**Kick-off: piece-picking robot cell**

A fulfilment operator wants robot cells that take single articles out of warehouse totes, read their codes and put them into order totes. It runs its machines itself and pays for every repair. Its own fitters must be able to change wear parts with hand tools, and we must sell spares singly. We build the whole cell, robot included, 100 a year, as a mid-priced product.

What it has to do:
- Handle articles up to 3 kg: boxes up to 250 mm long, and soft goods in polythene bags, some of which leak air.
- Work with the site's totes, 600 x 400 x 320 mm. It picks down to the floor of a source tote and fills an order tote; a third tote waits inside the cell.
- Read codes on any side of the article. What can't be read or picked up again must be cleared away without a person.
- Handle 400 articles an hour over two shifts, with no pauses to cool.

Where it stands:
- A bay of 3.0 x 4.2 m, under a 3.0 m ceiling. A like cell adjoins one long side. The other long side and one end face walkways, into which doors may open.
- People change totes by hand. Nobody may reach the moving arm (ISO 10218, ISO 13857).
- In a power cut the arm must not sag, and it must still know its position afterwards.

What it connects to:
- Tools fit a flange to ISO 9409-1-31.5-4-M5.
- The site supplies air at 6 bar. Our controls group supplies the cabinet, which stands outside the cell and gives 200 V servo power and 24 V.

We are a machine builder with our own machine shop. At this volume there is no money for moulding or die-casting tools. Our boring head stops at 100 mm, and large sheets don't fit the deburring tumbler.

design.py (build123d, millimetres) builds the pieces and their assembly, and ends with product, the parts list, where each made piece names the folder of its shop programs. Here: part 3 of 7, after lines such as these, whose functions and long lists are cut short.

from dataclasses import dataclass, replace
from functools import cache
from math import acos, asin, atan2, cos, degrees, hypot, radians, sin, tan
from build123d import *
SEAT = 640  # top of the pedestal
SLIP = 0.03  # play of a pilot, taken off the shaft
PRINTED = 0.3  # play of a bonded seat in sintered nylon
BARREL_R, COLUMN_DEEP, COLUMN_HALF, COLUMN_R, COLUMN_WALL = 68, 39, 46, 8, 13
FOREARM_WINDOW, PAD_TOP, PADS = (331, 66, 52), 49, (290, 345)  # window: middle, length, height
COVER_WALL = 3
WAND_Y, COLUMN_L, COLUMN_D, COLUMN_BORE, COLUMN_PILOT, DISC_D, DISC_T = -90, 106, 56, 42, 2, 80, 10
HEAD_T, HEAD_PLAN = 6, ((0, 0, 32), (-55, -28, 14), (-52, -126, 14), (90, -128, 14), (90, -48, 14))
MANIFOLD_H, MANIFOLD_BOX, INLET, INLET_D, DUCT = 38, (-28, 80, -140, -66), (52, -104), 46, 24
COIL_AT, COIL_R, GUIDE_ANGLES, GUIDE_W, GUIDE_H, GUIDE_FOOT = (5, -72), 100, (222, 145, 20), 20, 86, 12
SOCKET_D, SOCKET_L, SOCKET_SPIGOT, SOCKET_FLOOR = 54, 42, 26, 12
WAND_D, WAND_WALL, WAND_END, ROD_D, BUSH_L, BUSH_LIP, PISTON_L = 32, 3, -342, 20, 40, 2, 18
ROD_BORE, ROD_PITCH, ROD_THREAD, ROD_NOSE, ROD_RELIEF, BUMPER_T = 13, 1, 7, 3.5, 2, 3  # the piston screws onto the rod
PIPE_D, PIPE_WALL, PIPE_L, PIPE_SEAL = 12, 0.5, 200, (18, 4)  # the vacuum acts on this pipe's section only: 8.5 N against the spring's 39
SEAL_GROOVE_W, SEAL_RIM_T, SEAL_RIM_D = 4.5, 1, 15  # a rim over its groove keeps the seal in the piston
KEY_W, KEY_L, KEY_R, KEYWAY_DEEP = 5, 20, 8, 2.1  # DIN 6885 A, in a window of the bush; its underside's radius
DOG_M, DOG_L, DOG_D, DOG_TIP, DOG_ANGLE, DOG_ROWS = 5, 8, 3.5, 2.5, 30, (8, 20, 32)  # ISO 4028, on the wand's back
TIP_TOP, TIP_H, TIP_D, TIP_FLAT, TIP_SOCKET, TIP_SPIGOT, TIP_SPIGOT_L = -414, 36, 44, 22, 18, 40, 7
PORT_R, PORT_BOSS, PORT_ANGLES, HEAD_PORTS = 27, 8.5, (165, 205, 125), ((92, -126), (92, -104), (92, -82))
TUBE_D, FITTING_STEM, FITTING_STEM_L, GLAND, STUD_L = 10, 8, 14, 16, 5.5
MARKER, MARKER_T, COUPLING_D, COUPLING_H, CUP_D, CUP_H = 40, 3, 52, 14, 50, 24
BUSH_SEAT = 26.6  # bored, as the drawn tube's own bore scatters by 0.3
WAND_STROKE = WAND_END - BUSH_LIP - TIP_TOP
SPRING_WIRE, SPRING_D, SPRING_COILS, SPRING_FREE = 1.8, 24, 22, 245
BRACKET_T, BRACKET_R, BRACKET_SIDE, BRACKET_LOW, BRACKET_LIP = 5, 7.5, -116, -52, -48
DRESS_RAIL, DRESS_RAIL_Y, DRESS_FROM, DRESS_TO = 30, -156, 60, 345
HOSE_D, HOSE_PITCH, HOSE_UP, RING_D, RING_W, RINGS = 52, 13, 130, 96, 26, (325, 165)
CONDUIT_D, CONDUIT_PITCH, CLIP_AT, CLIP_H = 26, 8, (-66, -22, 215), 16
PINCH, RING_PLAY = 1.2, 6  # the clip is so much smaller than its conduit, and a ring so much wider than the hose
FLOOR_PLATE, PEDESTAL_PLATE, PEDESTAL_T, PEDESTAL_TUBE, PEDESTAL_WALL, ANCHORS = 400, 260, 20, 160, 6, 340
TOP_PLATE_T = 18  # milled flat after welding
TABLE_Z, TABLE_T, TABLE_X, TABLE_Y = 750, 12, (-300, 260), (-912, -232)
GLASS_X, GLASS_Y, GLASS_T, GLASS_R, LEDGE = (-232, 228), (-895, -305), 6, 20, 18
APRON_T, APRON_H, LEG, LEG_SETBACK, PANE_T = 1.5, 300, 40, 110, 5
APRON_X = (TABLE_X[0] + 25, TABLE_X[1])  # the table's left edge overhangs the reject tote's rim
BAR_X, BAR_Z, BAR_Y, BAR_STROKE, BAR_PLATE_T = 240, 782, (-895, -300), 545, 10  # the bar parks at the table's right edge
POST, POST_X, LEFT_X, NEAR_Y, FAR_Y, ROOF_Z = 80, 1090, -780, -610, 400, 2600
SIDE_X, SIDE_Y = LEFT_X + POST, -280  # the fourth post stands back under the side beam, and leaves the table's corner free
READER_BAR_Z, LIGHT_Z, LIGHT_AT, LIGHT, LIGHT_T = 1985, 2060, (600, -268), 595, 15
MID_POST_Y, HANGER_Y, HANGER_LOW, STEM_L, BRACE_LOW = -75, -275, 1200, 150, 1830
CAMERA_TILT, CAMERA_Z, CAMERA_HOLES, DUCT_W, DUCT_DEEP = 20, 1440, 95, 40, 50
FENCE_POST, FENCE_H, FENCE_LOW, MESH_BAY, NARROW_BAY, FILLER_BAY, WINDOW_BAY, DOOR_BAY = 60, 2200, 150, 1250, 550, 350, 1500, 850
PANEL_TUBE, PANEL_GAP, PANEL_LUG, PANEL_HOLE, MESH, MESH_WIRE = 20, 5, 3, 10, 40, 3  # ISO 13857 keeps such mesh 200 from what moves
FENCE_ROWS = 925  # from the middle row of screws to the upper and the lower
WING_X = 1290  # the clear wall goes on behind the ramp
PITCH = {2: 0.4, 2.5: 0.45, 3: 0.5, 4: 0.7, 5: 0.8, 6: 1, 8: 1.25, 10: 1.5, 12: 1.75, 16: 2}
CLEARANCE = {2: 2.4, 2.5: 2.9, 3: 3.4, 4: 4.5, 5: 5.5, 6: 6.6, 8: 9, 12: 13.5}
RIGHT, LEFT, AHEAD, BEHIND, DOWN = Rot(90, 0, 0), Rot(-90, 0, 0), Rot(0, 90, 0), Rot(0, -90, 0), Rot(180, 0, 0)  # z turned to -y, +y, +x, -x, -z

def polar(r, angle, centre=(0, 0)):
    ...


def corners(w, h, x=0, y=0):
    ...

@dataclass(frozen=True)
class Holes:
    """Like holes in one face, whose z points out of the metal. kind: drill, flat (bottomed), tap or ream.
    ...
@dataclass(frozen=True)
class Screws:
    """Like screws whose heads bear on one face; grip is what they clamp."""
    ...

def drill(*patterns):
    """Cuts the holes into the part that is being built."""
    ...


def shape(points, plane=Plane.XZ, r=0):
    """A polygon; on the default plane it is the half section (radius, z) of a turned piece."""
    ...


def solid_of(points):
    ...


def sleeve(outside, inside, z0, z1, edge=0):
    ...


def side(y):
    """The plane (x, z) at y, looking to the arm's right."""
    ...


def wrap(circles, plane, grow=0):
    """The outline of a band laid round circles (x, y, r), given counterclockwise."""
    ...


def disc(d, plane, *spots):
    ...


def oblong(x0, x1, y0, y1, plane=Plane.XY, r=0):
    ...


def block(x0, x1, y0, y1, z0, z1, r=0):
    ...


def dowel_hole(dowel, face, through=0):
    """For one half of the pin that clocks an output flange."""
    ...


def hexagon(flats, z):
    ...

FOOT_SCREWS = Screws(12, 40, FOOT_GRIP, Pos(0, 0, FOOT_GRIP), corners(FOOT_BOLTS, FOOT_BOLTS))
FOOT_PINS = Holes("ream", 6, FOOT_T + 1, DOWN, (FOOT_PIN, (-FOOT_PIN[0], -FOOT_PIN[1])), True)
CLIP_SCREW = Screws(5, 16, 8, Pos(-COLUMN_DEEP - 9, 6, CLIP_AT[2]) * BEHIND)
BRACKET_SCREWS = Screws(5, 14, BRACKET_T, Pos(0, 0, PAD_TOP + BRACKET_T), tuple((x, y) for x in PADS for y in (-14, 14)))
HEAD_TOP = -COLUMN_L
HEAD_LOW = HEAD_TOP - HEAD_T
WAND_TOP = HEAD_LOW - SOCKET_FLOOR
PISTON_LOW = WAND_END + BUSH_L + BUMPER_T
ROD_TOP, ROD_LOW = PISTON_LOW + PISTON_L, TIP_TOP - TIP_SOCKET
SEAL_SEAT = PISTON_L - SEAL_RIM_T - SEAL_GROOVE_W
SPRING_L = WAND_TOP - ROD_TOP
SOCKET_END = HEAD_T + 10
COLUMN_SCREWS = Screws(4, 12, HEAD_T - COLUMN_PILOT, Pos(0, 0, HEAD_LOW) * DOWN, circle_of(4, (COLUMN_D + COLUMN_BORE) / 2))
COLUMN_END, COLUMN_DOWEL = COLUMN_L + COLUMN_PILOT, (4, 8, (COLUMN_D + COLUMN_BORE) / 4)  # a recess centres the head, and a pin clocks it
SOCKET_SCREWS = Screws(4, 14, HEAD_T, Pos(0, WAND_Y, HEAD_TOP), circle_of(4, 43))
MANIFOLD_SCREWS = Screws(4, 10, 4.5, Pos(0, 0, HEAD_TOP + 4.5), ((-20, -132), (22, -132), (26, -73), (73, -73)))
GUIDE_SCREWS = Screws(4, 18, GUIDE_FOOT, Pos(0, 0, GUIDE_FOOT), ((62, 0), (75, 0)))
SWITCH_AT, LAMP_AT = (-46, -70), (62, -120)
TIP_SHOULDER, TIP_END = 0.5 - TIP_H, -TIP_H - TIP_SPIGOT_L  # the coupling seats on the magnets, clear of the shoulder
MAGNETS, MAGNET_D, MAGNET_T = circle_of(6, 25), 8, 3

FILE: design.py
def head_plate_holes():
    top, recess = Pos(0, 0, HEAD_TOP), Pos(0, 0, -COLUMN_END)
    return [Holes("drill", CLEARANCE[4], COLUMN_SCREWS.grip, recess, COLUMN_SCREWS.spots, True), dowel_hole(COLUMN_DOWEL, recess, COLUMN_SCREWS.grip),
            SOCKET_SCREWS.clear(), MANIFOLD_SCREWS.tapped(HEAD_T),
            Holes("tap", 4, HEAD_T, top, tuple(polar(r, a, COIL_AT) for a in GUIDE_ANGLES for r, _ in GUIDE_SCREWS.spots), True),
            Holes("tap", GLAND, HEAD_T, top, HEAD_PORTS, True, fine=1.5), Holes("tap", 6, HEAD_T, top, (SWITCH_AT, LAMP_AT), True)]


HEAD_WINDOWS = ((SOCKET_SPIGOT, (0, WAND_Y)), (30, (0, 0)), (26, (-4, -44)))


def make_head_plate():
    with BuildPart() as part:
        extrude(wrap(HEAD_PLAN, Plane.XY.offset(HEAD_LOW)), HEAD_T)
        for d, at in HEAD_WINDOWS:
            extrude(disc(d, Plane.XY.offset(HEAD_LOW), at), HEAD_T, mode=Mode.SUBTRACT)
        extrude(disc(COLUMN_D, Plane.XY.offset(HEAD_TOP)), -COLUMN_PILOT, mode=Mode.SUBTRACT)
        drill(*head_plate_holes())
    return part.part


def make_manifold():
    """Leads the suction from the hose to the wand."""
    top, duct = HEAD_TOP + MANIFOLD_H, HEAD_TOP + MANIFOLD_H - 5 - DUCT
    foot, way = Plane.XY.offset(HEAD_TOP), ((0, WAND_Y, 17), (*INLET, 17))
    x0, x1, y0, y1 = MANIFOLD_BOX
    with BuildPart() as hollow:
        extrude(oblong(x0 + COVER_WALL, x1 - COVER_WALL, y0 + COVER_WALL, y1 - COVER_WALL, foot, 5), MANIFOLD_H - COVER_WALL)
        extrude(wrap(way, foot, 3.5), MANIFOLD_H, mode=Mode.SUBTRACT)
        extrude(disc(12, foot, *MANIFOLD_SCREWS.spots), MANIFOLD_H, mode=Mode.SUBTRACT)
    with BuildPart() as part:
        extrude(oblong(*MANIFOLD_BOX, foot, 8), MANIFOLD_H)
        chamfer(part.faces().sort_by(Axis.Z)[-1].edges(), 2)
        add(hollow.part, mode=Mode.SUBTRACT)
        extrude(disc(8.5, foot, *((x, y + WAND_Y) for x, y in SOCKET_SCREWS.spots)), 5, mode=Mode.SUBTRACT)  # room for the socket's screws
        add(Pos(*INLET, top) * solid_of([(0, 0), (INLET_D / 2, 0), (INLET_D / 2, 14), (INLET_D / 2 + 0.3, 15), (INLET_D / 2 - 1.5, 24), (0, 24)]))  # hose barb
        extrude(wrap(way, Plane.XY.offset(duct + 3)), DUCT - 3, mode=Mode.SUBTRACT)
        extrude(disc(INLET_D - 12, Plane.XY.offset(top - 8), INLET), 40, mode=Mode.SUBTRACT)
        add(Pos(0, WAND_Y, HEAD_TOP) * solid_of([(0, 0), (SOCKET_SPIGOT / 2 + 1.2, 0), (SOCKET_SPIGOT / 2 + 0.2, 1), (SOCKET_SPIGOT / 2 + 0.2, 15),
                                                 (0, 15)]), mode=Mode.SUBTRACT)
        drill(MANIFOLD_SCREWS.clear(MANIFOLD_H - MANIFOLD_SCREWS.grip))
    return part.part


def make_coil_guide():
    """A window that keeps the turns of tube together."""
    with BuildPart() as part:
        extrude(shape([(55, 0), (COIL_R + 18, 0), (COIL_R + 18, GUIDE_H), (COIL_R - 16, GUIDE_H), (COIL_R - 16, GUIDE_FOOT), (55, GUIDE_FOOT)],
                      side(GUIDE_W / 2), 3), GUIDE_W)
        extrude(oblong(COIL_R - 11, COIL_R + 13, 14, GUIDE_H - 5, side(GUIDE_W / 2), 5), GUIDE_W, mode=Mode.SUBTRACT)
        drill(GUIDE_SCREWS.clear())
    return part.part


def socket_section():
    spigot, bore = (SOCKET_SPIGOT - SLIP) / 2, PIPE_D / 2 + 0.05
    return [(bore, SOCKET_END), (spigot, SOCKET_END, 0.8), (spigot, 0), (SOCKET_D / 2, 0, 0.5), (SOCKET_D / 2, -22), (WAND_D / 2 + 1.5, -SOCKET_L),
            (WAND_D / 2 + 0.04, -SOCKET_L, 0.4), (WAND_D / 2 + 0.04, -SOCKET_FLOOR), (bore, -SOCKET_FLOOR)]


SOCKET_GROOVE = (SOCKET_SPIGOT / 2 - 1.35, HEAD_T + 4, 2.5)  # radius, lower wall, width; for a 2 mm O-ring
TIP_GROOVE = (TIP_SPIGOT / 2 - 2, TIP_END + 1.7, 3.3)  # a 2.5 mm ring outlasts the print's scatter


def groove(r, z, width):
    return shape([(r, z), (r + 4, z), (r + 4, z + width), (r, z + width)])


def socket_holes():
    return [SOCKET_SCREWS.tapped().at(Pos(0, -WAND_Y, -HEAD_LOW))]


def make_wand_socket():
    with BuildPart() as part:
        revolve(shape(socket_section()), Axis.Z)
        revolve(groove(*SOCKET_GROOVE), Axis.Z, mode=Mode.SUBTRACT)
        drill(*socket_holes())
    return part.part


def pipe_section():
    """Its lower end is tapered to lead the seal on."""
    r = PIPE_D / 2
    return [(r - PIPE_WALL, 0), (r - 0.15, 0), (r, 1), (r, PIPE_L), (r - PIPE_WALL, PIPE_L)]


def make_suction_pipe():
    """Hangs from the socket, clear of the spring, and slides in the piston's seal."""
    with BuildPart() as part:
        revolve(shape(pipe_section()), Axis.Z)
    return part.part


def on_wand_back(r, z):
    return Rot(0, 0, DOG_ANGLE) * Pos(r, 0, z) * AHEAD


def dog_holes(kind, d, r):
    return [Holes(kind, d, WAND_WALL + 0.7, on_wand_back(r, z), through=True) for z in DOG_ROWS]


def wand_tube_holes():
    vent = Holes("drill", 3, WAND_WALL + 0.7, on_wand_back(WAND_D / 2, ROD_TOP + WAND_STROKE + 20 - WAND_END), through=True)
    return [*dog_holes("tap", DOG_M, WAND_D / 2), vent]


def bush_holes():
    return dog_holes("drill", DOG_D + 0.1, BUSH_SEAT / 2)


def make_dog_screw():
    with BuildPart() as part:
        revolve(shape([(0, -DOG_L), (DOG_D / 2, -DOG_L, 0.2), (DOG_D / 2, DOG_TIP - DOG_L), (DOG_M / 2, DOG_TIP - DOG_L, 0.3), (DOG_M / 2, 0, 0.4),
                       (0, 0)]), Axis.Z)
        extrude(hexagon(DOG_M / 2, 0), -3, mode=Mode.SUBTRACT)
    return part.part


def key_outline(y, z, length=KEY_L, width=KEY_W):
    with BuildSketch(side(y)) as sketch:
        with Locations((0, z)):
            SlotOverall(length, width, rotation=90)
    return sketch.sketch


def make_wand_key():
    with BuildPart() as part:
        extrude(key_outline(KEY_R + KEY_W, BUSH_L / 2), KEY_W)
    return part.part


def wand_tube_section():
    """The bush's seat ends in a cone that leads the piston in."""
    bore, length = WAND_D / 2 - WAND_WALL, WAND_TOP - WAND_END
    return [(bore, length), (WAND_D / 2, length), (WAND_D / 2, 0), (BUSH_SEAT / 2, 0, 0.3), (BUSH_SEAT / 2, BUSH_L), (bore, BUSH_L + 1.5)]


def make_wand_tube():
    with BuildPart() as part:
        revolve(shape(wand_tube_section()), Axis.Z)
        drill(*wand_tube_holes())
    return part.part


def bush_section():
    outside, inside = BUSH_SEAT / 2 - 0.04, ROD_D / 2 + 0.1
    return [(inside, BUSH_L, 0.4), (outside, BUSH_L, 0.5), (outside, 0), (WAND_D / 2, 0), (WAND_D / 2, -BUSH_LIP, 0.4), (inside, -BUSH_LIP, 0.4)]


def make_wand_bush():
    """Three dog screws hold it in the tube. With those out the plunger comes out, and with the piston unscrewed the bush slides off."""
    with BuildPart() as part:
        revolve(shape(bush_section()), Axis.Z)
        extrude(key_outline(BUSH_SEAT / 2, BUSH_L / 2), KEY_W, mode=Mode.SUBTRACT)
        drill(*bush_holes())
    return part.part


def piston_section(thread=ROD_D):
    outside, core, way, rim = WAND_D / 2 - WAND_WALL - 0.15, (ROD_D - ROD_PITCH) / 2, ROD_BORE / 2, SEAL_RIM_D / 2
    tapped = [(thread / 2, PISTON_THREAD), (core, PISTON_THREAD)] * (thread > 2 * core)
    return [(rim, PISTON_L, 0.3), (outside, PISTON_L, 0.4), (outside, 0, 0.4), (thread / 2, 0, 0.3 + (ROD_D - thread) / 2), *tapped,
            (core, ROD_THREAD + ROD_NOSE), (way, ROD_THREAD + ROD_NOSE), (way, SEAL_SEAT), (rim, SEAL_SEAT)]


def make_wand_piston():
    """The seal is folded in through the rim, and springs open in its groove."""
    with BuildPart() as part:
        revolve(shape(piston_section()), Axis.Z)
        revolve(shape(sleeve(PIPE_SEAL[0], 0, SEAL_SEAT, SEAL_SEAT + SEAL_GROOVE_W)), Axis.Z, mode=Mode.SUBTRACT)
    return part.part


ROD_PLAIN, PISTON_THREAD = PISTON_LOW - ROD_LOW, ROD_THREAD + 1.5 * ROD_PITCH
ROD_L = ROD_PLAIN + ROD_THREAD + ROD_NOSE
ROD_GROOVE = (ROD_D / 2 - 0.75 * ROD_PITCH, ROD_PLAIN - ROD_RELIEF, ROD_RELIEF)


def rod_section():
    nose, shoulder = ROD_GROOVE[0], ROD_L - ROD_NOSE
    return [(ROD_BORE / 2, ROD_L), (nose, ROD_L, 0.4), (nose, shoulder), (ROD_D / 2, shoulder, ROD_D / 2 - nose), (ROD_D / 2, 0, 0.5), (ROD_BORE / 2, 0)]


def keyway():
    return key_outline(ROD_D / 2, WAND_END + BUSH_L / 2 - WAND_STROKE / 2 - ROD_LOW, KEY_L + WAND_STROKE + 4, KEY_W + 0.15)


def make_wand_rod():
    with BuildPart() as part:
        revolve(shape(rod_section()), Axis.Z)
        revolve(groove(*ROD_GROOVE), Axis.Z, mode=Mode.SUBTRACT)
        extrude(keyway(), KEYWAY_DEEP, mode=Mode.SUBTRACT)
    return part.part


def make_wand_spring():
    with BuildPart() as part:
        revolve(shape(sleeve(SPRING_D, SPRING_D - 2 * SPRING_WIRE, 0, SPRING_L)), Axis.Z)
    return part.part


def tip_section():
    lobe, spigot = PORT_R + PORT_BOSS, TIP_SPIGOT / 2 - 0.2
    with BuildSketch(Plane.XZ) as sketch:
        with BuildLine():
            Polyline((TIP_D / 2, TIP_SHOULDER + 3), (TIP_D / 2, TIP_SHOULDER), (spigot, TIP_SHOULDER), (spigot, TIP_END + 0.6),
                     (spigot - 0.6, TIP_END), (0, TIP_END), (0, 0), (lobe + 0.5, 0), (lobe + 0.5, -10))
            TangentArc((lobe + 0.5, -10), (TIP_D / 2, TIP_SHOULDER + 3), tangent=(0, -1))
        make_face()
    return sketch.sketch


def make_tip_block():
    """The three tubes end in its lobe, and slanted passages lead from them into the suction way."""
    ports, top = [polar(PORT_R, a) for a in sorted(PORT_ANGLES)], Pos(0, 0, 0)
    with BuildPart() as part:
        revolve(tip_section(), Axis.Z)
        extrude(wrap(((0, 0, TIP_D / 2 + 0.5), *((*port, PORT_BOSS) for port in ports)), Plane.XY), TIP_END, mode=Mode.INTERSECT)
        add(block(2 - MARKER / 2, MARKER / 2 - 2, -TIP_FLAT, 0, TIP_SHOULDER, 0))
        add(block(-TIP_D, TIP_D, -TIP_D, -TIP_FLAT, TIP_SHOULDER, 0), mode=Mode.SUBTRACT)
        revolve(groove(*TIP_GROOVE), Axis.Z, mode=Mode.SUBTRACT)
        drill(Holes("flat", ROD_D + PRINTED, TIP_SOCKET, top), Holes("drill", ROD_D - 2 * WAND_WALL, -TIP_END, top, through=True),
              Holes("flat", FITTING_STEM + PRINTED, FITTING_STEM_L + 3, top, tuple(ports)),
              Holes("flat", MAGNET_D + PRINTED, MAGNET_T, Pos(0, 0, TIP_END) * DOWN, MAGNETS),
              *(Holes("flat", 4.5, PORT_R - 2, Rot(0, 0, a) * Pos(PORT_R, 0, -FITTING_STEM_L - 1) * Rot(0, 58, 0)) for a in PORT_ANGLES))
    return part.part


def make_marker_plate():
    with BuildPart() as part:
        extrude(oblong(-MARKER / 2, MARKER / 2, -MARKER / 2, MARKER / 2, r=1), MARKER_T)
    return part.part


def coupling_section():
    return [(TIP_SPIGOT / 2, 0, 0.8), (COUPLING_D / 2, 0, 2), (COUPLING_D / 2, -COUPLING_H, 2), (8, -COUPLING_H), (8, -TIP_SPIGOT_L),
            (TIP_SPIGOT / 2, -TIP_SPIGOT_L)]


def make_cup_coupling():
    with BuildPart() as part:
        revolve(shape(coupling_section()), Axis.Z)
    return part.part

def make_cup():
    r = CUP_D / 2
    with BuildPart() as part:
        revolve(shape([(5.5, 6.5), (8, 6.5), (8, 0), (r - 4, 0), (r + 1, -4, 1), (r - 8, -10), (r, -15, 1), (r - 8, -19), (r, -CUP_H),
                       (r - 3, -CUP_H), (r - 12, -19), (r - 5, -15), (r - 12, -10), (r - 5, -4), (5.5, -3)]), Axis.Z)
    return part.part


def make_push_fitting():
    stem, r = FITTING_STEM / 2, TUBE_D / 2
    with BuildPart() as part:
        revolve(shape([(stem - 1, -FITTING_STEM_L), (stem, -FITTING_STEM_L, 0.4), (stem, 0), (r + 2.5, 0), (r + 2.5, 17, 0.3), (r + 1, 17),
                       (r + 1, 18.5), (r + 2.5, 18.5), (r + 2.5, 20),
                       (r, 20), (r, 4), (stem - 1, 4)]), Axis.Z)
    return part.part


def make_gland():
    """A tube runs through it unbroken, and is gripped against the wrist's pull."""
    with BuildPart() as part:
        revolve(shape([(0, -8), (GLAND / 2, -8, 0.8), (GLAND / 2, 0), (9, 0), (9, 17), (6.5, 22), (0, 22)]), Axis.Z)
        for z, h in ((0, 4), (8, 8)):
            with BuildSketch(Plane.XY.offset(z)):
                RegularPolygon(9.5, 6, major_radius=False)
            extrude(amount=h)
        extrude(disc(TUBE_D, Plane.XY.offset(-8)), 30, mode=Mode.SUBTRACT)
    return part.part


def make_hose_clip():
    """An ear clip, drawn tight on the hose's cuff."""
    with BuildPart() as part:
        revolve(shape(sleeve(HOSE_D + 1.2, 0, 0, 7)), Axis.Z)
        add(block(-4, 4, 0, HOSE_D / 2 + 4, 0, 7))
        extrude(disc(HOSE_D - 0.4, Plane.XY), 7, mode=Mode.SUBTRACT)
    return part.part


def make_stud_box(w, deep, h, r):
    """A small boxed unit that screws in by an M6 stud."""
    with BuildPart() as part:
        extrude(oblong(-w / 2, w / 2, -deep / 2, deep / 2, r=r), h)
        chamfer(part.faces().sort_by(Axis.Z)[-1].edges(), 1)
        extrude(disc(6, Plane.XY), -STUD_L)
    return part.part


def make_o_ring(bore, cord):
    with BuildPart() as part:
        Torus((bore + cord) / 2, cord / 2)
    return part.part


def make_pin(d, length):
    with BuildPart() as part:
        revolve(shape(sleeve(d, 0, 0, length, 0.3)), Axis.Z)
    return part.part


def make_bagged_garment():
    rows = ((-140, -18, 16, -56, -24), (-118, -30, 30, -104, -6), (-85, -42, 40, -136, -2), (-30, -46, 44, -140, 0), (30, -46, 44, -132, 0),
            (70, -42, 40, -122, -6), (108, -30, 30, -106, -34), (134, -10, 10, -92, -66))
    with BuildPart() as part:
        loft([oblong(y0, y1, z0, z1, Plane.YZ.offset(x), 0.42 * min(y1 - y0, z1 - z0)) for x, y0, y1, z0, z1 in rows], ruled=True)
    return part.part


# ================================================================ bent sheet
def strip(points, t, r, plane):
    """The section of a sheet whose middle runs through the points, bent at an inside radius r."""
    with BuildSketch(plane) as sketch:
        with BuildLine():
            FilletPolyline(*points, radius=r + t / 2)
            offset(amount=t / 2, kind=Kind.INTERSECTION, side=Side.BOTH)
        make_face()
        for p, q in ((points[0], points[1]), (points[-1], points[-2])):  # square ends
            with Locations(Pos(*p) * Rot(0, 0, degrees(atan2(p[1] - q[1], p[0] - q[0])))):
                Rectangle(t, 2 * t, align=(Align.MIN, Align.CENTER), mode=Mode.SUBTRACT)
    return sketch.sketch


BRACKET_TOP = PAD_TOP + BRACKET_T
BRACKET_BEND = ((26, PAD_TOP + BRACKET_T / 2), (BRACKET_SIDE, PAD_TOP + BRACKET_T / 2), (BRACKET_SIDE, BRACKET_LOW), (BRACKET_LIP, BRACKET_LOW))
BRACKET_X, BRACKET_ARM, BRACKET_SHELF = (272, 360), (205, 262), 232
DRESS_RAIL_SCREWS = Screws(5, 12, BRACKET_T, Pos(0, DRESS_RAIL_Y, PAD_TOP) * DOWN, corners(41, 16, 233.5))
VALVE_SCREWS = Screws(4, 12, BRACKET_T, Pos(0, -80, PAD_TOP) * DOWN, ((230, 0), (255, 0)))
SENSORS, SENSOR_STUD = [Pos(x, y, BRACKET_LOW - BRACKET_T / 2) * DOWN for x, y in ((246, -96), (268, -79), (250, -59))], 13


def make_forearm_bracket():
    top, shelf = Plane.XY.offset(PAD_TOP), Plane.XY.offset(BRACKET_LOW - BRACKET_T / 2)
    with BuildPart() as part:
        extrude(strip(BRACKET_BEND, BRACKET_T, BRACKET_R, Plane.YZ.offset(BRACKET_X[0])), BRACKET_X[1] - BRACKET_X[0])
        extrude(shape([(BRACKET_ARM[0], -174), (BRACKET_ARM[1], -174), (BRACKET_ARM[1], -104), (BRACKET_X[0] + 10, -104), (BRACKET_X[0] + 10, -20),
                       (BRACKET_ARM[0], -62)], top, 3), BRACKET_T)
        extrude(oblong(BRACKET_SHELF, BRACKET_X[0] + 10, BRACKET_SIDE + BRACKET_R + BRACKET_T, BRACKET_LIP, shelf, 3), BRACKET_T)
        extrude(oblong(286, 336, -92, -58, shelf, 8), BRACKET_T, mode=Mode.SUBTRACT)
        with BuildSketch(top):
            with Locations((233.5, DRESS_RAIL_Y + 4)):
                SlotCenterToCenter(10, 14, rotation=90)
        extrude(amount=BRACKET_T, mode=Mode.SUBTRACT)
        drill(BRACKET_SCREWS.clear(), DRESS_RAIL_SCREWS.clear(), VALVE_SCREWS.clear(),
              Holes("drill", 6, BRACKET_T, Pos(348, 0, BRACKET_LOW + BRACKET_T / 2), ((0, -90), (0, -75), (0, -60)), True),
              *(Holes("drill", 6.2, BRACKET_T, at, through=True) for at in SENSORS))
    return part.part


def make_valve_block():
    with BuildPart() as part:
        extrude(oblong(220, 330, -102, -58, Plane.XY.offset(BRACKET_TOP), 2), 20)
        for x in (262, 282, 302):
            add(block(x - 8, x + 8, -104, -56, BRACKET_TOP + 20, BRACKET_TOP + 46, 1.5))
        drill(VALVE_SCREWS.tapped())
    return part.part


def make_pressure_sensor():
    """Hangs on its stud, which is also its air port, and slants back along the forearm, with an M12 plug at its end."""
    with BuildPart() as part:
        revolve(shape([(0, -SENSOR_STUD - 7), (1.4, -SENSOR_STUD - 7), (1.4, -SENSOR_STUD), (3, -SENSOR_STUD), (3, 0), (7, 0), (7, 13),
                       (0, 13)]), Axis.Z)
        with Locations(Pos(0, 0, 13) * Rot(0, -55, 0)):
            with Locations((0, 0, 10)):
                Box(15, 17, 34)
            add(solid_of([(0, 27), (6, 27), (6, 32), (7.5, 32), (7.5, 42), (6, 42), (4, 66), (0, 66)]))
    return part.part


RING_SCREWS = Screws(5, 12, 5, Pos(0, DRESS_RAIL_Y, BRACKET_TOP + DRESS_RAIL + 5), ((-20, 0), (20, 0)))


def dress_rail_holes():
    return [DRESS_RAIL_SCREWS.tapped(7), *(RING_SCREWS.tapped(7).at(Pos(x, 0, 0)) for x in RINGS)]


def make_dress_rail():
    with BuildPart() as part:
        extrude(oblong(DRESS_RAIL_Y - DRESS_RAIL / 2, DRESS_RAIL_Y + DRESS_RAIL / 2, BRACKET_TOP, BRACKET_TOP + DRESS_RAIL,
                       Plane.YZ.offset(DRESS_FROM), 2), DRESS_TO + 8 - DRESS_FROM)
        extrude(oblong(DRESS_RAIL_Y - DRESS_RAIL / 2 + 4, DRESS_RAIL_Y + DRESS_RAIL / 2 - 4, BRACKET_TOP + 7, BRACKET_TOP + DRESS_RAIL - 7,
                       Plane.YZ.offset(DRESS_FROM), 2), DRESS_TO + 8 - DRESS_FROM, mode=Mode.SUBTRACT)
        drill(*dress_rail_holes())
    return part.part


def make_rail_cap():
    with BuildPart() as part:
        extrude(oblong(-19, 19, -19, 19, r=4), -14)
        extrude(oblong(PRINTED / 2 - 8, 8 - PRINTED / 2, PRINTED / 2 - 11, 11 - PRINTED / 2, r=2), 14)
        extrude(oblong(-5, 5, -8, 8, Plane.XY.offset(-10), 1), 24, mode=Mode.SUBTRACT)
    return part.part


def make_hose_ring():
    """The hose lies loose in its flared eye, and runs through it as the wrist turns; the land is longer than the ribs' pitch."""
    foot, a, b, land = BRACKET_TOP + DRESS_RAIL, (HOSE_D + RING_PLAY) / 2, RING_D / 2, HOSE_PITCH / 2 + 1
    with BuildPart() as part:
        add(block(-27, 27, DRESS_RAIL_Y - 14, DRESS_RAIL_Y + 14, foot, foot + RING_SCREWS.grip))
        add(block(-9, 9, DRESS_RAIL_Y - 14, DRESS_RAIL_Y + 14, foot, HOSE_UP - HOSE_D / 2 - 4))
        with BuildSketch(mode=Mode.PRIVATE) as section:
            add(shape([(a, -land), (a + 5, -RING_W / 2), (b - 2, -RING_W / 2), (b - 2, RING_W / 2), (a + 5, RING_W / 2), (a, land)], Plane.XY))
            fillet(section.vertices().group_by(Axis.X)[-1], 8)
            fillet([v for v in section.vertices() if v.X < a + 5.5], 3)
            add(oblong(b - 4, b, -3, 3, r=1))  # rib round its middle
        add(Pos(0, DRESS_RAIL_Y, HOSE_UP + RING_PLAY / 2) * AHEAD * revolve(Plane.XZ * section.sketch, Axis.Z, mode=Mode.PRIVATE))
        drill(RING_SCREWS.clear())
    return part.part


def corrugated(points, d, pitch, depth, cuffs=()):
    """A ribbed hose, which is plain about each of the cuffs."""
    path = Edge.make_spline([Vector(p) for p in points])
    ribs, outside, inside, across = round(path.length / pitch), [], [], Vector(0, 0, 1)
    for k in range(2 * ribs + 1):
        way = path.tangent_at(k / 2 / ribs)
        across = (across - way * across.dot(way)).normalized()
        plane = Plane(path.position_at(k / 2 / ribs), across, way)
        crest = k % 2 or any((plane.origin - Vector(cuff)).length < pitch for cuff in cuffs)
        outside.append(Wire.make_circle(d / 2 - (0 if crest else depth), plane))
        inside += [] if k % 2 else [Wire.make_circle(d / 2 - depth - 1.2, plane)]
    with BuildPart() as part:
        add(Solid.make_loft(outside, ruled=True))
        add(Solid.make_loft(inside, ruled=True), mode=Mode.SUBTRACT)
    return part.part


HOSE_RUN = ((118, -52, 92), (102, -98, 108), (118, -142, 124), (150, DRESS_RAIL_Y, HOSE_UP), (165, DRESS_RAIL_Y, HOSE_UP),
            (180, DRESS_RAIL_Y, HOSE_UP), (240, DRESS_RAIL_Y, HOSE_UP), (305, DRESS_RAIL_Y, HOSE_UP), (325, DRESS_RAIL_Y, HOSE_UP),
            (340, DRESS_RAIL_Y, HOSE_UP), (376, -146, 110), (410, -129, 62), (441, -118, 14))
HEAD_HOSE_RUN = ((-118, -6, 72), (-109, -44, 46), (-90, -88, 28), (-58, -124, 22), (-12, -132, 28), (30, -116, 18), (50, -105, -16), (*INLET, -40),
                 (*INLET, -52), (*INLET, -66))
CONDUIT_RUN = ((112, -84, 480), (55, -87, 508), (-18, -90, 524), (-92, -95, 498), (-122, -98, 425), (-104, -88, 330), (-76, -42, 262),
               (-66, -22, 228), CLIP_AT, (-66, -22, 202), (-69, -21, 180))


def make_forearm_hose():
    return corrugated(HOSE_RUN, HOSE_D, HOSE_PITCH, 3)


def make_head_hose():
    return corrugated(HEAD_HOSE_RUN, HOSE_D, HOSE_PITCH, 3, HEAD_HOSE_RUN[-1:])


def make_conduit():
    return corrugated(CONDUIT_RUN, CONDUIT_D, CONDUIT_PITCH, 1.2)


def make_conduit_clip():
    with BuildPart() as part:
        foot = Plane.XY.offset(CLIP_AT[2] - CLIP_H / 2)
        extrude(disc(CONDUIT_D + 9, foot, CLIP_AT[:2]), CLIP_H)
        extrude(oblong(CLIP_AT[0] + 2, -COLUMN_DEEP - 1, -30, 14, foot, 2), CLIP_H)
        extrude(disc(CONDUIT_D - PINCH, foot, CLIP_AT[:2]), CLIP_H, mode=Mode.SUBTRACT)
        drill(CLIP_SCREW.clear(17))
    return part.part


# ================================================================ pedestal
PEDESTAL_L = SEAT - PEDESTAL_T - TOP_PLATE_T
EJECTOR = Pos(-PEDESTAL_TUBE / 2, 0, -320) * BEHIND  # on the pedestal's back; its x is up
EJECTOR_SCREWS = Screws(6, 12, 6, Pos(0, 0, 6), corners(180, 96))
EJECTOR_INLET, EJECTOR_VALVE = (0, -67, 45), (0, 77, 45)


def make_floor_plate():
    with BuildPart() as part:
        extrude(oblong(-FLOOR_PLATE / 2, FLOOR_PLATE / 2, -FLOOR_PLATE / 2, FLOOR_PLATE / 2, r=20), PEDESTAL_T)
        drill(Holes("drill", 22, PEDESTAL_T, Pos(0, 0, PEDESTAL_T), corners(ANCHORS, ANCHORS), True),
              Holes("drill", 60, PEDESTAL_T, Pos(0, 0, PEDESTAL_T), through=True))
    return part.part


def pedestal_holes():
    return [EJECTOR_SCREWS.tapped(PEDESTAL_WALL).at(Pos(0, 0, SEAT - PEDESTAL_T) * EJECTOR)]


def make_pedestal_tube():
    a, b = PEDESTAL_TUBE / 2, PEDESTAL_TUBE / 2 - PEDESTAL_WALL
    with BuildPart() as part:
        extrude(oblong(-a, a, -a, a, r=2 * PEDESTAL_WALL), PEDESTAL_L)
        extrude(oblong(-b, b, -b, b, r=PEDESTAL_WALL), PEDESTAL_L, mode=Mode.SUBTRACT)
        drill(*pedestal_holes())
    return part.part


def make_ejector():
    """Makes the vacuum for as long as its valve lets air in; when that shuts, the hose vents through the silencer."""
    with BuildPart() as part:
        add(block(-105, 105, -56, 56, 0, EJECTOR_SCREWS.grip))
        add(block(-118, 118, -37, 37, 0, 86, 3))
        add(block(-30, 30, 30, EJECTOR_VALVE[1], 25, 65, 2))
        add(Pos(*EJECTOR_INLET) * LEFT * solid_of([(INLET_D / 2 - 5, 0), (INLET_D / 2 - 1.5, 0), (INLET_D / 2, 9), (INLET_D / 2, 30),
                                                   (INLET_D / 2 - 5, 30)]))  # hose barb
        add(Pos(-118, 0, 45) * BEHIND * solid_of(sleeve(56, 0, 0, 90, 2)))  # silencer
        drill(EJECTOR_SCREWS.clear())
    return part.part


def top_plate_holes():
    return [FOOT_SCREWS.tapped(TOP_PLATE_T), Holes("ream", 6, 12, Pos(0, 0, 0), tuple((x, -y) for x, y in FOOT_PINS.spots))]


def make_top_plate():
    with BuildPart() as part:
        extrude(oblong(-PEDESTAL_PLATE / 2, PEDESTAL_PLATE / 2, -PEDESTAL_PLATE / 2, PEDESTAL_PLATE / 2, r=15), -TOP_PLATE_T)
        drill(*top_plate_holes())
    return part.part


# ================================================================ slotted profiles
@dataclass(frozen=True)
class Profile:
    """An aluminium profile of w x h cells; each cell has a core hole for a screw, and a slot in each free side."""

    cell: float
    w: int = 1
    h: int = 1

    slot = property(lambda s: 8.2 if s.cell >= 30 else 5.2)
    lip = property(lambda s: s.cell / 10)
    floor = property(lambda s: s.cell * 0.3)
    thread = property(lambda s: 8 if s.cell >= 30 else 5)
    cores = property(lambda s: tuple((s.cell * (i - (s.w - 1) / 2), s.cell * (j - (s.h - 1) / 2)) for i in range(s.w) for j in range(s.h)))


P80, P40, P30, P20X40, P40X80 = Profile(40, 2, 2), Profile(40), Profile(30), Profile(20, 1, 2), Profile(40, 1, 2)


def profile_section(p):
    a, b, mouth = p.w * p.cell / 2, p.h * p.cell / 2, p.slot / 2
    half = [(mouth, 0.1), (mouth, -p.lip), (p.cell / 4, -p.lip), (p.cell / 4, -p.lip * 1.5), (p.cell / 10, -p.floor)]
    slot = shape([*half, *((-x, y) for x, y in half[::-1])], Plane.XY)
    with BuildSketch() as sketch:
        RectangleRounded(2 * a, 2 * b, p.cell / 15)
        for angle, across, out in ((0, p.w, b), (90, p.h, a), (180, p.w, b), (270, p.h, a)):
            with Locations(*(Rot(0, 0, angle) * Pos(p.cell * (k - (across - 1) / 2), out) for k in range(across))):
                add(slot, mode=Mode.SUBTRACT)
        with Locations(*p.cores):
            Circle((p.thread - PITCH[p.thread] + 0.05 * (p.thread == 8)) / 2, mode=Mode.SUBTRACT)
        if p.w == p.h == 2:
            arm = [(13, 13), (27, 13), (33, 7), (36.5, 7), (36.5, -7), (33, -7), (27, -13)]
            add(shape([polar(hypot(x, y), degrees(atan2(y, x)) - turn) for turn in (0, 90, 180, 270) for x, y in arm], Plane.XY), mode=Mode.SUBTRACT)
    return sketch.sketch


@dataclass(frozen=True)
class Member:
    """A length of profile along the z of its place."""

    profile: Profile
    length: float
    at: Location
    mitre: float = 0


def along_x(p, x0, x1, y, z):
    return Member(p, x1 - x0, Pos(x0, y, z) * AHEAD)


def along_y(p, x, y0, y1, z):
    return Member(p, y1 - y0, Pos(x, y0, z) * LEFT)


def upright(p, x, y, z0, z1):
    return Member(p, z1 - z0, Pos(x, y, z0))


INNER_NEAR, INNER_FAR, WALL_X, ROOF_MID = NEAR_Y + POST / 2, FAR_Y - POST / 2, POST_X - 20, ROOF_Z + POST / 2
BAR_LOW, CARRIER_Z = READER_BAR_Z - 20, LIGHT_Z + LIGHT_T + 15
CARRIERS_Y = (LIGHT_AT[1] - LIGHT / 2 + 15, LIGHT_AT[1] + LIGHT / 2 - 15)
BRACE_Y, BRACE_RUN, DOWEL_D, DOWEL_IN = NEAR_Y - 20, ROOF_Z - BRACE_LOW, 14, 15
OUTRIGGER = (POST_X - POST / 2 - 130, BRACE_LOW + 130)  # x and z, on the brace
STEMS = ((WALL_X, 135, BAR_LOW - STEM_L), (OUTRIGGER[0], -765, OUTRIGGER[1] - 20 - STEM_L), (350, 135, ROOF_Z - STEM_L))
READER_POST = (sum(GLASS_X) / 2 + 40, sum(GLASS_Y) / 2)  # its reader looks straight up through the window's middle
LEGS = tuple((x, y) for y in (TABLE_Y[0] + LEG_SETBACK + LEG / 2, TABLE_Y[1] - LEG / 2)
             for x in (APRON_X[0] + APRON_T + LEG / 2, APRON_X[1] - APRON_T - LEG / 2))
WINGS_Y = tuple(FAR_Y + k * (FAR_Y - NEAR_Y) for k in range(3))
MEMBERS = {
    "Far post": upright(P80, POST_X, FAR_Y, 0, ROOF_Z),
    "Near post": upright(P80, POST_X, NEAR_Y, 0, ROOF_Z),
    "Left post": upright(P80, LEFT_X, FAR_Y, 0, ROOF_Z),
    "Far beam": along_x(P80, LEFT_X - POST / 2, POST_X + POST / 2, FAR_Y, ROOF_MID),
    "Near beam": along_x(P80, SIDE_X - POST / 2, POST_X + POST / 2, NEAR_Y, ROOF_MID),
    "Side beam": along_y(P80, SIDE_X, INNER_NEAR, INNER_FAR, ROOF_MID),
    "Wing post": upright(P40X80, WING_X, FAR_Y, 0, ROOF_Z),
    "Wing beam": along_y(P40, WING_X, INNER_FAR, WINGS_Y[-1] + POST / 2, ROOF_Z + 20),
    "Roof bar": along_y(P40, STEMS[2][0], INNER_NEAR, INNER_FAR, ROOF_Z + 20),
    "Roof tie": along_y(P40, POST_X - 80, INNER_NEAR, INNER_FAR, ROOF_Z + 60),
    "Light rail": along_y(P40, WALL_X, INNER_NEAR, INNER_FAR, CARRIER_Z),
    "Reader bar": along_y(P40, WALL_X, INNER_NEAR, INNER_FAR, READER_BAR_Z),
    "Middle post": upright(P40, WALL_X, MID_POST_Y, 0, BAR_LOW),
    "Camera hanger": upright(P30, WALL_X, HANGER_Y, HANGER_LOW, BAR_LOW),
    "Light carrier": along_x(P30, LIGHT_AT[0] - LIGHT / 2 - 10, WALL_X - 20, CARRIERS_Y[0], CARRIER_Z),
    "Brace": Member(P40, BRACE_RUN * 2**0.5, Pos(POST_X - POST / 2, BRACE_Y, BRACE_LOW) * Rot(0, -45, 0), 45),
    "Outrigger": along_y(P40, OUTRIGGER[0], BRACE_Y - 20 - 300, BRACE_Y - 20, OUTRIGGER[1]),
    "Stem": upright(P30, *STEMS[0], STEMS[0][2] + STEM_L),
    "Reader post": upright(P40, *READER_POST, 0, STEM_L),
    "Table leg": upright(P40, *LEGS[0], 0, TABLE_Z - TABLE_T),
    "Crossbar": along_y(P20X40, BAR_X + 10, *BAR_Y, BAR_Z),
}


def through(p, face, spots=((0, 0),), bite=17, cells=1, d=None, sunk=True):
    """Screws that pass through a profile into what lies behind, sunk to the floor of its slot or not. face: where they leave the profile."""
    grip = cells * p.cell - p.floor * sunk
    return Screws(d or p.thread, 5 * round((grip + bite) / 5), grip, face * Pos(0, 0, grip), spots)


DIAGONAL = ((20, 20), (-20, -20))
# name: the screws, the member that they pass through, the member that they are tapped into
FRAME_JOINTS = {
    "far beam": (through(P80, Pos(POST_X, FAR_Y, ROOF_Z), DIAGONAL, cells=2), "Far beam", "Far post"),
    "near beam": (through(P80, Pos(POST_X, NEAR_Y, ROOF_Z), DIAGONAL, cells=2), "Near beam", "Near post"),
    "far beam left": (through(P80, Pos(LEFT_X, FAR_Y, ROOF_Z), DIAGONAL, cells=2), "Far beam", "Left post"),
    "side beam": (through(P80, Pos(SIDE_X, SIDE_Y, ROOF_Z), DIAGONAL, cells=2), "Side beam", None),
    **{f"wing {k}": (through(P40, Pos(WING_X, y, ROOF_Z), P40X80.cores), "Wing beam", "Wing post" if k == 1 else None) for k, y in enumerate(WINGS_Y, 1)},
    "roof bar far": (through(P80, Pos(STEMS[2][0], INNER_FAR, ROOF_Z + 20) * LEFT, cells=2), "Far beam", "Roof bar"),
    "roof bar near": (through(P80, Pos(STEMS[2][0], INNER_NEAR, ROOF_Z + 20) * RIGHT, cells=2), "Near beam", "Roof bar"),
    "ties far": (through(P80, Pos(0, INNER_FAR, ROOF_Z + 60) * LEFT, ((POST_X - 80, 0),), cells=2), "Far beam", "Roof tie"),
    "ties near": (through(P80, Pos(0, INNER_NEAR, ROOF_Z + 60) * RIGHT, ((POST_X - 80, 0),), cells=2), "Near beam", "Roof tie"),
    "side far": (through(P80, Pos(SIDE_X, INNER_FAR, ROOF_MID) * LEFT, DIAGONAL, cells=2), "Far beam", "Side beam"),
    "side near": (through(P80, Pos(SIDE_X, INNER_NEAR, ROOF_MID) * RIGHT, DIAGONAL, cells=2), "Near beam", "Side beam"),
    "rail far": (through(P80, Pos(WALL_X, INNER_FAR, CARRIER_Z) * LEFT, cells=2, sunk=False), "Far post", "Light rail"),
    "rail near": (through(P80, Pos(WALL_X, INNER_NEAR, CARRIER_Z) * RIGHT, bite=10, cells=2, sunk=False), "Near post", "Light rail"),
    "bar far": (through(P80, Pos(WALL_X, INNER_FAR, READER_BAR_Z) * LEFT, cells=2, sunk=False), "Far post", "Reader bar"),
    "bar near": (through(P80, Pos(WALL_X, INNER_NEAR, READER_BAR_Z) * RIGHT, cells=2, sunk=False), "Near post", "Reader bar"),
    "middle post": (through(P40, Pos(WALL_X, MID_POST_Y, BAR_LOW)), "Reader bar", "Middle post"),
    "hanger": (through(P40, Pos(WALL_X, HANGER_Y, BAR_LOW)), "Reader bar", "Camera hanger"),
    "stem 1": (through(P40, Pos(*STEMS[0][:2], BAR_LOW)), "Reader bar", "Stem"),
    "stem 2": (through(P40, Pos(*STEMS[1][:2], OUTRIGGER[1] - 20)), "Outrigger", None),
    "stem 3": (through(P40, Pos(*STEMS[2][:2], ROOF_Z)), "Roof bar", None),
    "near carrier": (through(P40, Pos(WALL_X - 20, CARRIERS_Y[0], CARRIER_Z) * AHEAD), "Light rail", "Light carrier"),
    "far carrier": (through(P40, Pos(WALL_X - 20, CARRIERS_Y[1], CARRIER_Z) * AHEAD), "Light rail", None),
    "brace foot": (through(P80, Pos(POST_X - POST / 2, BRACE_Y, BRACE_LOW + DOWEL_IN) * AHEAD, bite=22, cells=2, sunk=False), "Near post", None),
    "brace head": (through(P80, Pos(POST_X - POST / 2 - BRACE_RUN + DOWEL_IN, BRACE_Y, ROOF_Z), bite=22, cells=2), "Near beam", None),
    "outrigger": (through(P40, Pos(OUTRIGGER[0], BRACE_Y - 20, OUTRIGGER[1]) * LEFT), "Brace", "Outrigger"),
    "light near": (through(P30, Pos(LIGHT_AT[0], CARRIERS_Y[0], LIGHT_Z + LIGHT_T), ((-240, 0), (240, 0)), 9, d=6), "Light carrier", None),
    "light far": (through(P30, Pos(LIGHT_AT[0], CARRIERS_Y[1], LIGHT_Z + LIGHT_T), ((-240, 0), (240, 0)), 9, d=6), None, None),
    "far dome": (through(P80, Pos(POST_X - POST / 2, FAR_Y + 20, 2330) * AHEAD, bite=12, cells=2, sunk=False), "Far post", None),
    "near dome": (through(P80, Pos(POST_X - POST / 2, NEAR_Y + 20, 2350) * AHEAD, bite=12, cells=2, sunk=False), "Near post", None),
    "switch box": (through(P40, Pos(WALL_X - 20, -130, READER_BAR_Z) * AHEAD, bite=12), "Reader bar", None),
}
TABLE_SCREWS = Screws(8, 20, TABLE_T - 8.5, Pos(0, 0, TABLE_Z - 8.5), LEGS)
BAR_SCREWS = Screws(5, 16, BAR_PLATE_T - 5.5, Pos(BAR_X + 10, BAR_Y[1] + BAR_PLATE_T - 5.5, BAR_Z) * LEFT, P20X40.cores)
EYE_SCREWS = Screws(5, 16, 3, Pos(BAR_X + 10, BAR_Y[0] - 3, BAR_Z) * RIGHT, P20X40.cores)
STEM_SCREW = Screws(8, 20, 3, Pos(0, 0, -3) * DOWN)
DOWELS = [s.face * Pos(0, 0, -s.grip - DOWEL_IN) for s in (FRAME_JOINTS[end][0] for end in ("brace foot", "brace head"))]
DOWEL_HOLES = [h.at(at) for at in DOWELS
               for h in (Holes("drill", DOWEL_D, P40.cell, Pos(0, P40.cell / 2, 0) * LEFT, through=True),
                         Holes("drill", CLEARANCE[8], DOWEL_IN + 10, Pos(0, 0, DOWEL_IN)))]
DOWEL_THREAD = Holes("tap", 8, DOWEL_D, Pos(0, 0, DOWEL_D / 2), through=True)


def member_holes(name):
    m, holes = MEMBERS[name], []
    for screws, passed, tapped in FRAME_JOINTS.values():
        holes += [screws.clear(-screws.grip % m.profile.cell)] * (passed == name) + [screws.tapped()] * (tapped == name)
    holes += {"Table leg": [replace(TABLE_SCREWS, spots=LEGS[:1]).tapped()], "Crossbar": [BAR_SCREWS.tapped(), EYE_SCREWS.tapped()],
              "Stem": [STEM_SCREW.tapped().at(m.at)], "Reader post": [STEM_SCREW.tapped().at(m.at * Pos(0, 0, STEM_L) * DOWN)],
              "Brace": DOWEL_HOLES}.get(name, [])
    return [h.at(m.at.inverse()) for h in holes]


def make_member(name):
    m = MEMBERS[name]
    over = m.profile.cell if m.mitre else 0
    with BuildPart() as part:
        extrude(Pos(0, 0, -over) * profile_section(m.profile), m.length + 2 * over)
        if m.mitre:
            split(bisect_by=Plane(Rot(0, -m.mitre, 0)))
            split(bisect_by=Plane(Pos(0, 0, m.length) * Rot(0, m.mitre, 0)), keep=Keep.BOTTOM)
        drill(*member_holes(name))
    return part.part


def make_cross_dowel():
    with BuildPart() as part:
        extrude(disc(DOWEL_D - 0.1, side(0)), P40.cell / 2 - 0.5, both=True)
        drill(DOWEL_THREAD)
    return part.part


def make_slot_nut(p, thread):
    """z = 0 is the profile's face; the slot runs along y."""
    half = [(p.slot / 2 - 0.2, -p.lip + 1), (p.slot / 2 - 0.2, -p.lip), (p.cell / 4 - 0.5, -p.lip), (p.cell / 4 - 0.5, -p.lip * 1.5),
            (p.cell / 6, -p.lip * 2.15)]
    with BuildPart() as part:
        extrude(shape([*half, *((-x, y) for x, y in half[::-1])], side(p.cell / 5)), p.cell * 0.4)
        drill(nut_thread(p, thread))
    return part.part


def nut_thread(p, thread):
    return Holes("tap", thread, p.lip * 1.15 + 1, Pos(0, 0, 1 - p.lip), through=True)


POSTS = ((POST_X, FAR_Y, 180), (POST_X, NEAR_Y, 180), (LEFT_X, FAR_Y, 0), (SIDE_X, SIDE_Y, -90))  # x, y, and the way that the beam over it runs
GUSSETS = [Pos(x, y, ROOF_Z) * Rot(0, 0, turn) * Pos(POST / 2, slot, 0) for x, y, turn in POSTS for slot in (-20, 20)]
GUSSET_SCREWS = [Screws(8, 16, 7, Pos(50, 0, -7) * DOWN), Screws(8, 16, 7, Pos(7, 0, -50) * AHEAD)]
# The same bracket stands at each foot, with a floor anchor through its other leg
FEET = [*((x, y + way * LEG / 2, way * 90) for (x, y), way in zip(LEGS, (1, 1, -1, -1))), (READER_POST[0], READER_POST[1] + 20, 90),
        (WALL_X, MID_POST_Y + 20, 90), *((WING_X + 20, y + 20, 0) for y in WINGS_Y),
        *(foot for (x, y, _), (dx, dy) in zip(POSTS, ((-1, -1), (-1, 1), (1, -1), (1, 1)))
          for foot in ((x - 20 * dx, y + dy * POST / 2, dy * 90), (x + dx * POST / 2, y + 20 * dy, 90 - dx * 90)))]
FLOOR_BRACKETS = [Pos(x, y, 0) * Rot(0, 0, turn) * DOWN for x, y, turn in FEET]
# And under each end of the reader bar and over each end of the light rail, which the light would otherwise twist on its two screws
RAIL_GUSSETS = [Pos(WALL_X, y, z) * Rot(0, 0, turn) * flip for z, flip in ((BAR_LOW, Pos(0, 0, 0)), (CARRIER_Z + 20, DOWN))
                for y, turn in ((INNER_NEAR, 90), (INNER_FAR, -90))]


GUSSET_SIDE, CATCH_DEEP = Pos(42.5, 0, -42.5) * Rot(0, 135, 0), 9  # a bracket's open side, and the slots for its cap's catches under it


def make_gusset():
    with BuildPart() as part:
        extrude(shape([(0, 0), (78, 0), (78, -7), (7, -78), (0, -78)], side(19)), 38)
        extrude(shape([(7, -7), (90, -7), (7, -90)], side(14)), 28, mode=Mode.SUBTRACT)
        add(GUSSET_SIDE * block(-8.2, 8.2, -20, 20, -CATCH_DEEP - 3.5, -CATCH_DEEP), mode=Mode.SUBTRACT)
        drill(*(s.clear() for s in GUSSET_SCREWS))
    return part.part


def make_gusset_cap():
    """Shuts a bracket's open side, and snaps in between its webs."""
    catch = [(12.7, 0), (13.9, 0), (13.9, -CATCH_DEEP - 0.05), (14.5, -CATCH_DEEP - 0.05), (13.4, -CATCH_DEEP - 3), (12.7, -CATCH_DEEP - 3)]
    with BuildPart() as part:
        extrude(oblong(-50, 50, -19, 19, Plane(GUSSET_SIDE), 1), 2)
        for way in (1, -1):
            extrude(GUSSET_SIDE * shape([(way * y, z) for y, z in catch], Plane.YZ), 8, both=True)
    return part.part


def make_end_cap(p):
    """Covers a profile's sawn end; a peg is pressed into each core."""
    a, b = p.w * p.cell / 2, p.h * p.cell / 2
    with BuildPart() as part:
        extrude(oblong(-a, a, -b, b, r=p.cell / 15), -4)
        for core in p.cores:
            extrude(disc(6.9, Plane.XY, core), 10)
    return part.part


def open_ends(*names):
    """The places of the caps on both ends of these members."""
    return [at for m in map(MEMBERS.get, names) for at in (m.at, m.at * Pos(0, 0, m.length) * DOWN)]


PANE_W, PANE_H, FENCE_MID = FAR_Y - NEAR_Y, FENCE_H - FENCE_LOW, (FENCE_H + FENCE_LOW) / 2
PANE_RIM, RETURN_RIM = 20, 13  # outside the screws
RETURN_W = WING_X - POST_X - 20 + 2 * RETURN_RIM
PANES = [Pos(x, y - PANE_W / 2, FENCE_MID) * AHEAD for x, y in zip((POST_X + POST / 2, WING_X + 20, WING_X + 20), WINGS_Y)]
RETURNS = [Pos(WING_X + RETURN_RIM - RETURN_W / 2, y + POST / 2, FENCE_MID) * Rot(0, 0, 90) * AHEAD for y in WINGS_Y[::2]]  # shut the wall's two steps
ALL_PANES = [*((PANE_W, at) for at in PANES), *((RETURN_W, at) for at in RETURNS)]


def pane_screws(width):
    """Three down each edge."""
    y = width / 2 - (RETURN_RIM if width == RETURN_W else PANE_RIM)
    return [Screws(6, 16, PANE_T + 1.6, Pos(0, way * y, PANE_T + 1.6), tuple((k * FENCE_ROWS, 0) for k in (-1, 0, 1)), "ISO7380")
            for way in (-1, 1)]


# Stop buttons for whoever works inside the fence
FRONT_POSTS = [Pos(x, y, 0) * turn * Rot(0, 0, way)  # on their outer faces; x is down
               for x, y, turn, way in ((SIDE_X - 20, SIDE_Y - POST / 2, RIGHT, -90), (LEFT_X - 20, FAR_Y + POST / 2, LEFT, 90))]
STOP_BOXES = [at * Pos(-1100, 0, 0) for at in FRONT_POSTS]
STOP_BOX_SCREWS = Screws(6, 16, 6.5, Pos(0, 0, 6.5), ((45, 0), (-45, 0)), "ISO7380")
UNIT_SCREWS = replace(STOP_BOX_SCREWS, spots=((70, 0), (-70, 0)))  # of a scanner, lock or control box


def make_back_strap():
    """What such a unit is screwed to its post by."""
    with BuildPart() as part:
        extrude(oblong(-79, 79, -19, 19, r=4), UNIT_SCREWS.grip)
        drill(UNIT_SCREWS.clear())
    return part.part


BOX_ENTRY = Holes("tap", 12, 7, Pos(36, 0, 23) * AHEAD, fine=1.5)


def make_stop_box():
    with BuildPart() as part:
        extrude(oblong(-54, 54, -19, 19, r=4), STOP_BOX_SCREWS.grip)
        extrude(oblong(-36, 36, -19, 19, r=4), 33)
        drill(STOP_BOX_SCREWS.clear(), BOX_ENTRY)
    return part.part


def make_box_gland():
    with BuildPart() as part:
        revolve(shape([(3, -6), (BOX_ENTRY.d / 2, -6, 0.8), (BOX_ENTRY.d / 2, 0), (7, 0), (7, 14), (5, 18), (3, 18)]), Axis.Z)
        for z, h in ((0, 3), (6, 7)):
            with BuildSketch(Plane.XY.offset(z)):
                RegularPolygon(7.5, 6, major_radius=False)
                Circle(3, mode=Mode.SUBTRACT)
            extrude(amount=h)
    return part.part


def make_stop_button(z=33):
    with BuildPart() as part:
        revolve(shape([(0, z), (11, z), (11, z + 12), (16, z + 12), (16, z + 20, 3), (0, z + 20)]), Axis.Z)
    return part.part


def make_scanner():
    """Its head sweeps a level fan of 270 degrees over the floor inside; its blind quarter lies in the fence behind it."""
    with BuildPart() as part:
        add(make_back_strap())
        extrude(oblong(-10, 58, -50, 50, r=6), 104)
        with Locations(Pos(-10, 0, 56) * BEHIND):
            add(solid_of([(0, 0), (34, 0), (45, 36), (45, 48, 3), (0, 48)]))
    return part.part


DUCT_AT, DUCT_L = Pos(POST_X - POST / 2 + DUCT_W / 2, NEAR_Y - POST / 2, 0), ROOF_Z - 5


def make_cable_duct():
    """Self-adhesive trunking on the near post, with holes over the screws' heads."""
    a = DUCT_W / 2
    with BuildPart() as part:
        extrude(oblong(-a, a, -DUCT_DEEP, 0, r=1.5), DUCT_L)
        extrude(oblong(1.5 - a, a - 1.5, 1.5 - DUCT_DEEP, -1.5), DUCT_L, mode=Mode.SUBTRACT)
        for x in (-a, a):  # seams of the lid
            extrude(oblong(x - 0.5, x + 0.5, 8 - DUCT_DEEP, 9 - DUCT_DEEP), DUCT_L, mode=Mode.SUBTRACT)
        drill(Holes("drill", 16, 2, LEFT, tuple((0, -z) for z in (READER_BAR_Z, CARRIER_Z)), True))
    return part.part


def make_pane(width):
    """For the wall that the cell shares with the next."""
    with BuildPart() as part:
        extrude(oblong(-PANE_H / 2, PANE_H / 2, -width / 2, width / 2, r=5), PANE_T)
        drill(*(s.clear() for s in pane_screws(width)))
    return part.part


# ================================================================ fence: a bay starts at a post's middle and runs along x, with the outside toward -y
FENCE_SIDES = ((180, ("Narrow mesh panel", "Narrow mesh panel", "Mesh panel")),
               (270, ("Narrow mesh panel", "Filler panel", "Door", "Window frame", "Filler panel")),  # this door faces the ramp
               (0, ("Window frame", "Door")), (90, ("Narrow mesh panel",)))
BAY_WIDTHS = {"Mesh panel": MESH_BAY, "Narrow mesh panel": NARROW_BAY, "Filler panel": FILLER_BAY, "Window frame": WINDOW_BAY, "Door": DOOR_BAY}
FENCE_FACE, PANEL_EDGE, LUG_END = -FENCE_POST / 2, FENCE_POST / 2 + PANEL_GAP, 3.5


def fence_bays():
    """What fills each bay, its width and its place."""
    found, spot = [], (POST_X + (POST - FENCE_POST) / 2, WINGS_Y[-1] + (POST - FENCE_POST) / 2)
    for heading, kinds in FENCE_SIDES:
        for kind in kinds:
            width = BAY_WIDTHS[kind]
            found.append((kind, width, Pos(*spot) * Rot(0, 0, heading)))
            spot = polar(width, heading, spot)
    return found


def bays(kind):
    return [at for name, _, at in BAYS if name == kind]


def on_post(z, x=0, turn=0):
    """A place on a post's outer face, or on the face so many degrees further round; its x is down."""
    return Rot(0, 0, turn) * Pos(x, FENCE_FACE, z) * RIGHT * Rot(0, 0, -90)


def panel_screws(x, rows=(-1, 1)):
    return Screws(6, 12, PANEL_LUG, on_post(FENCE_MID, x) * Pos(0, 0, PANEL_LUG), tuple((k * FENCE_ROWS, 0) for k in rows), "ISO7380")


BAYS = fence_bays()
HINGE_SCREWS = panel_screws(PANEL_HOLE, (-1, 0, 1))
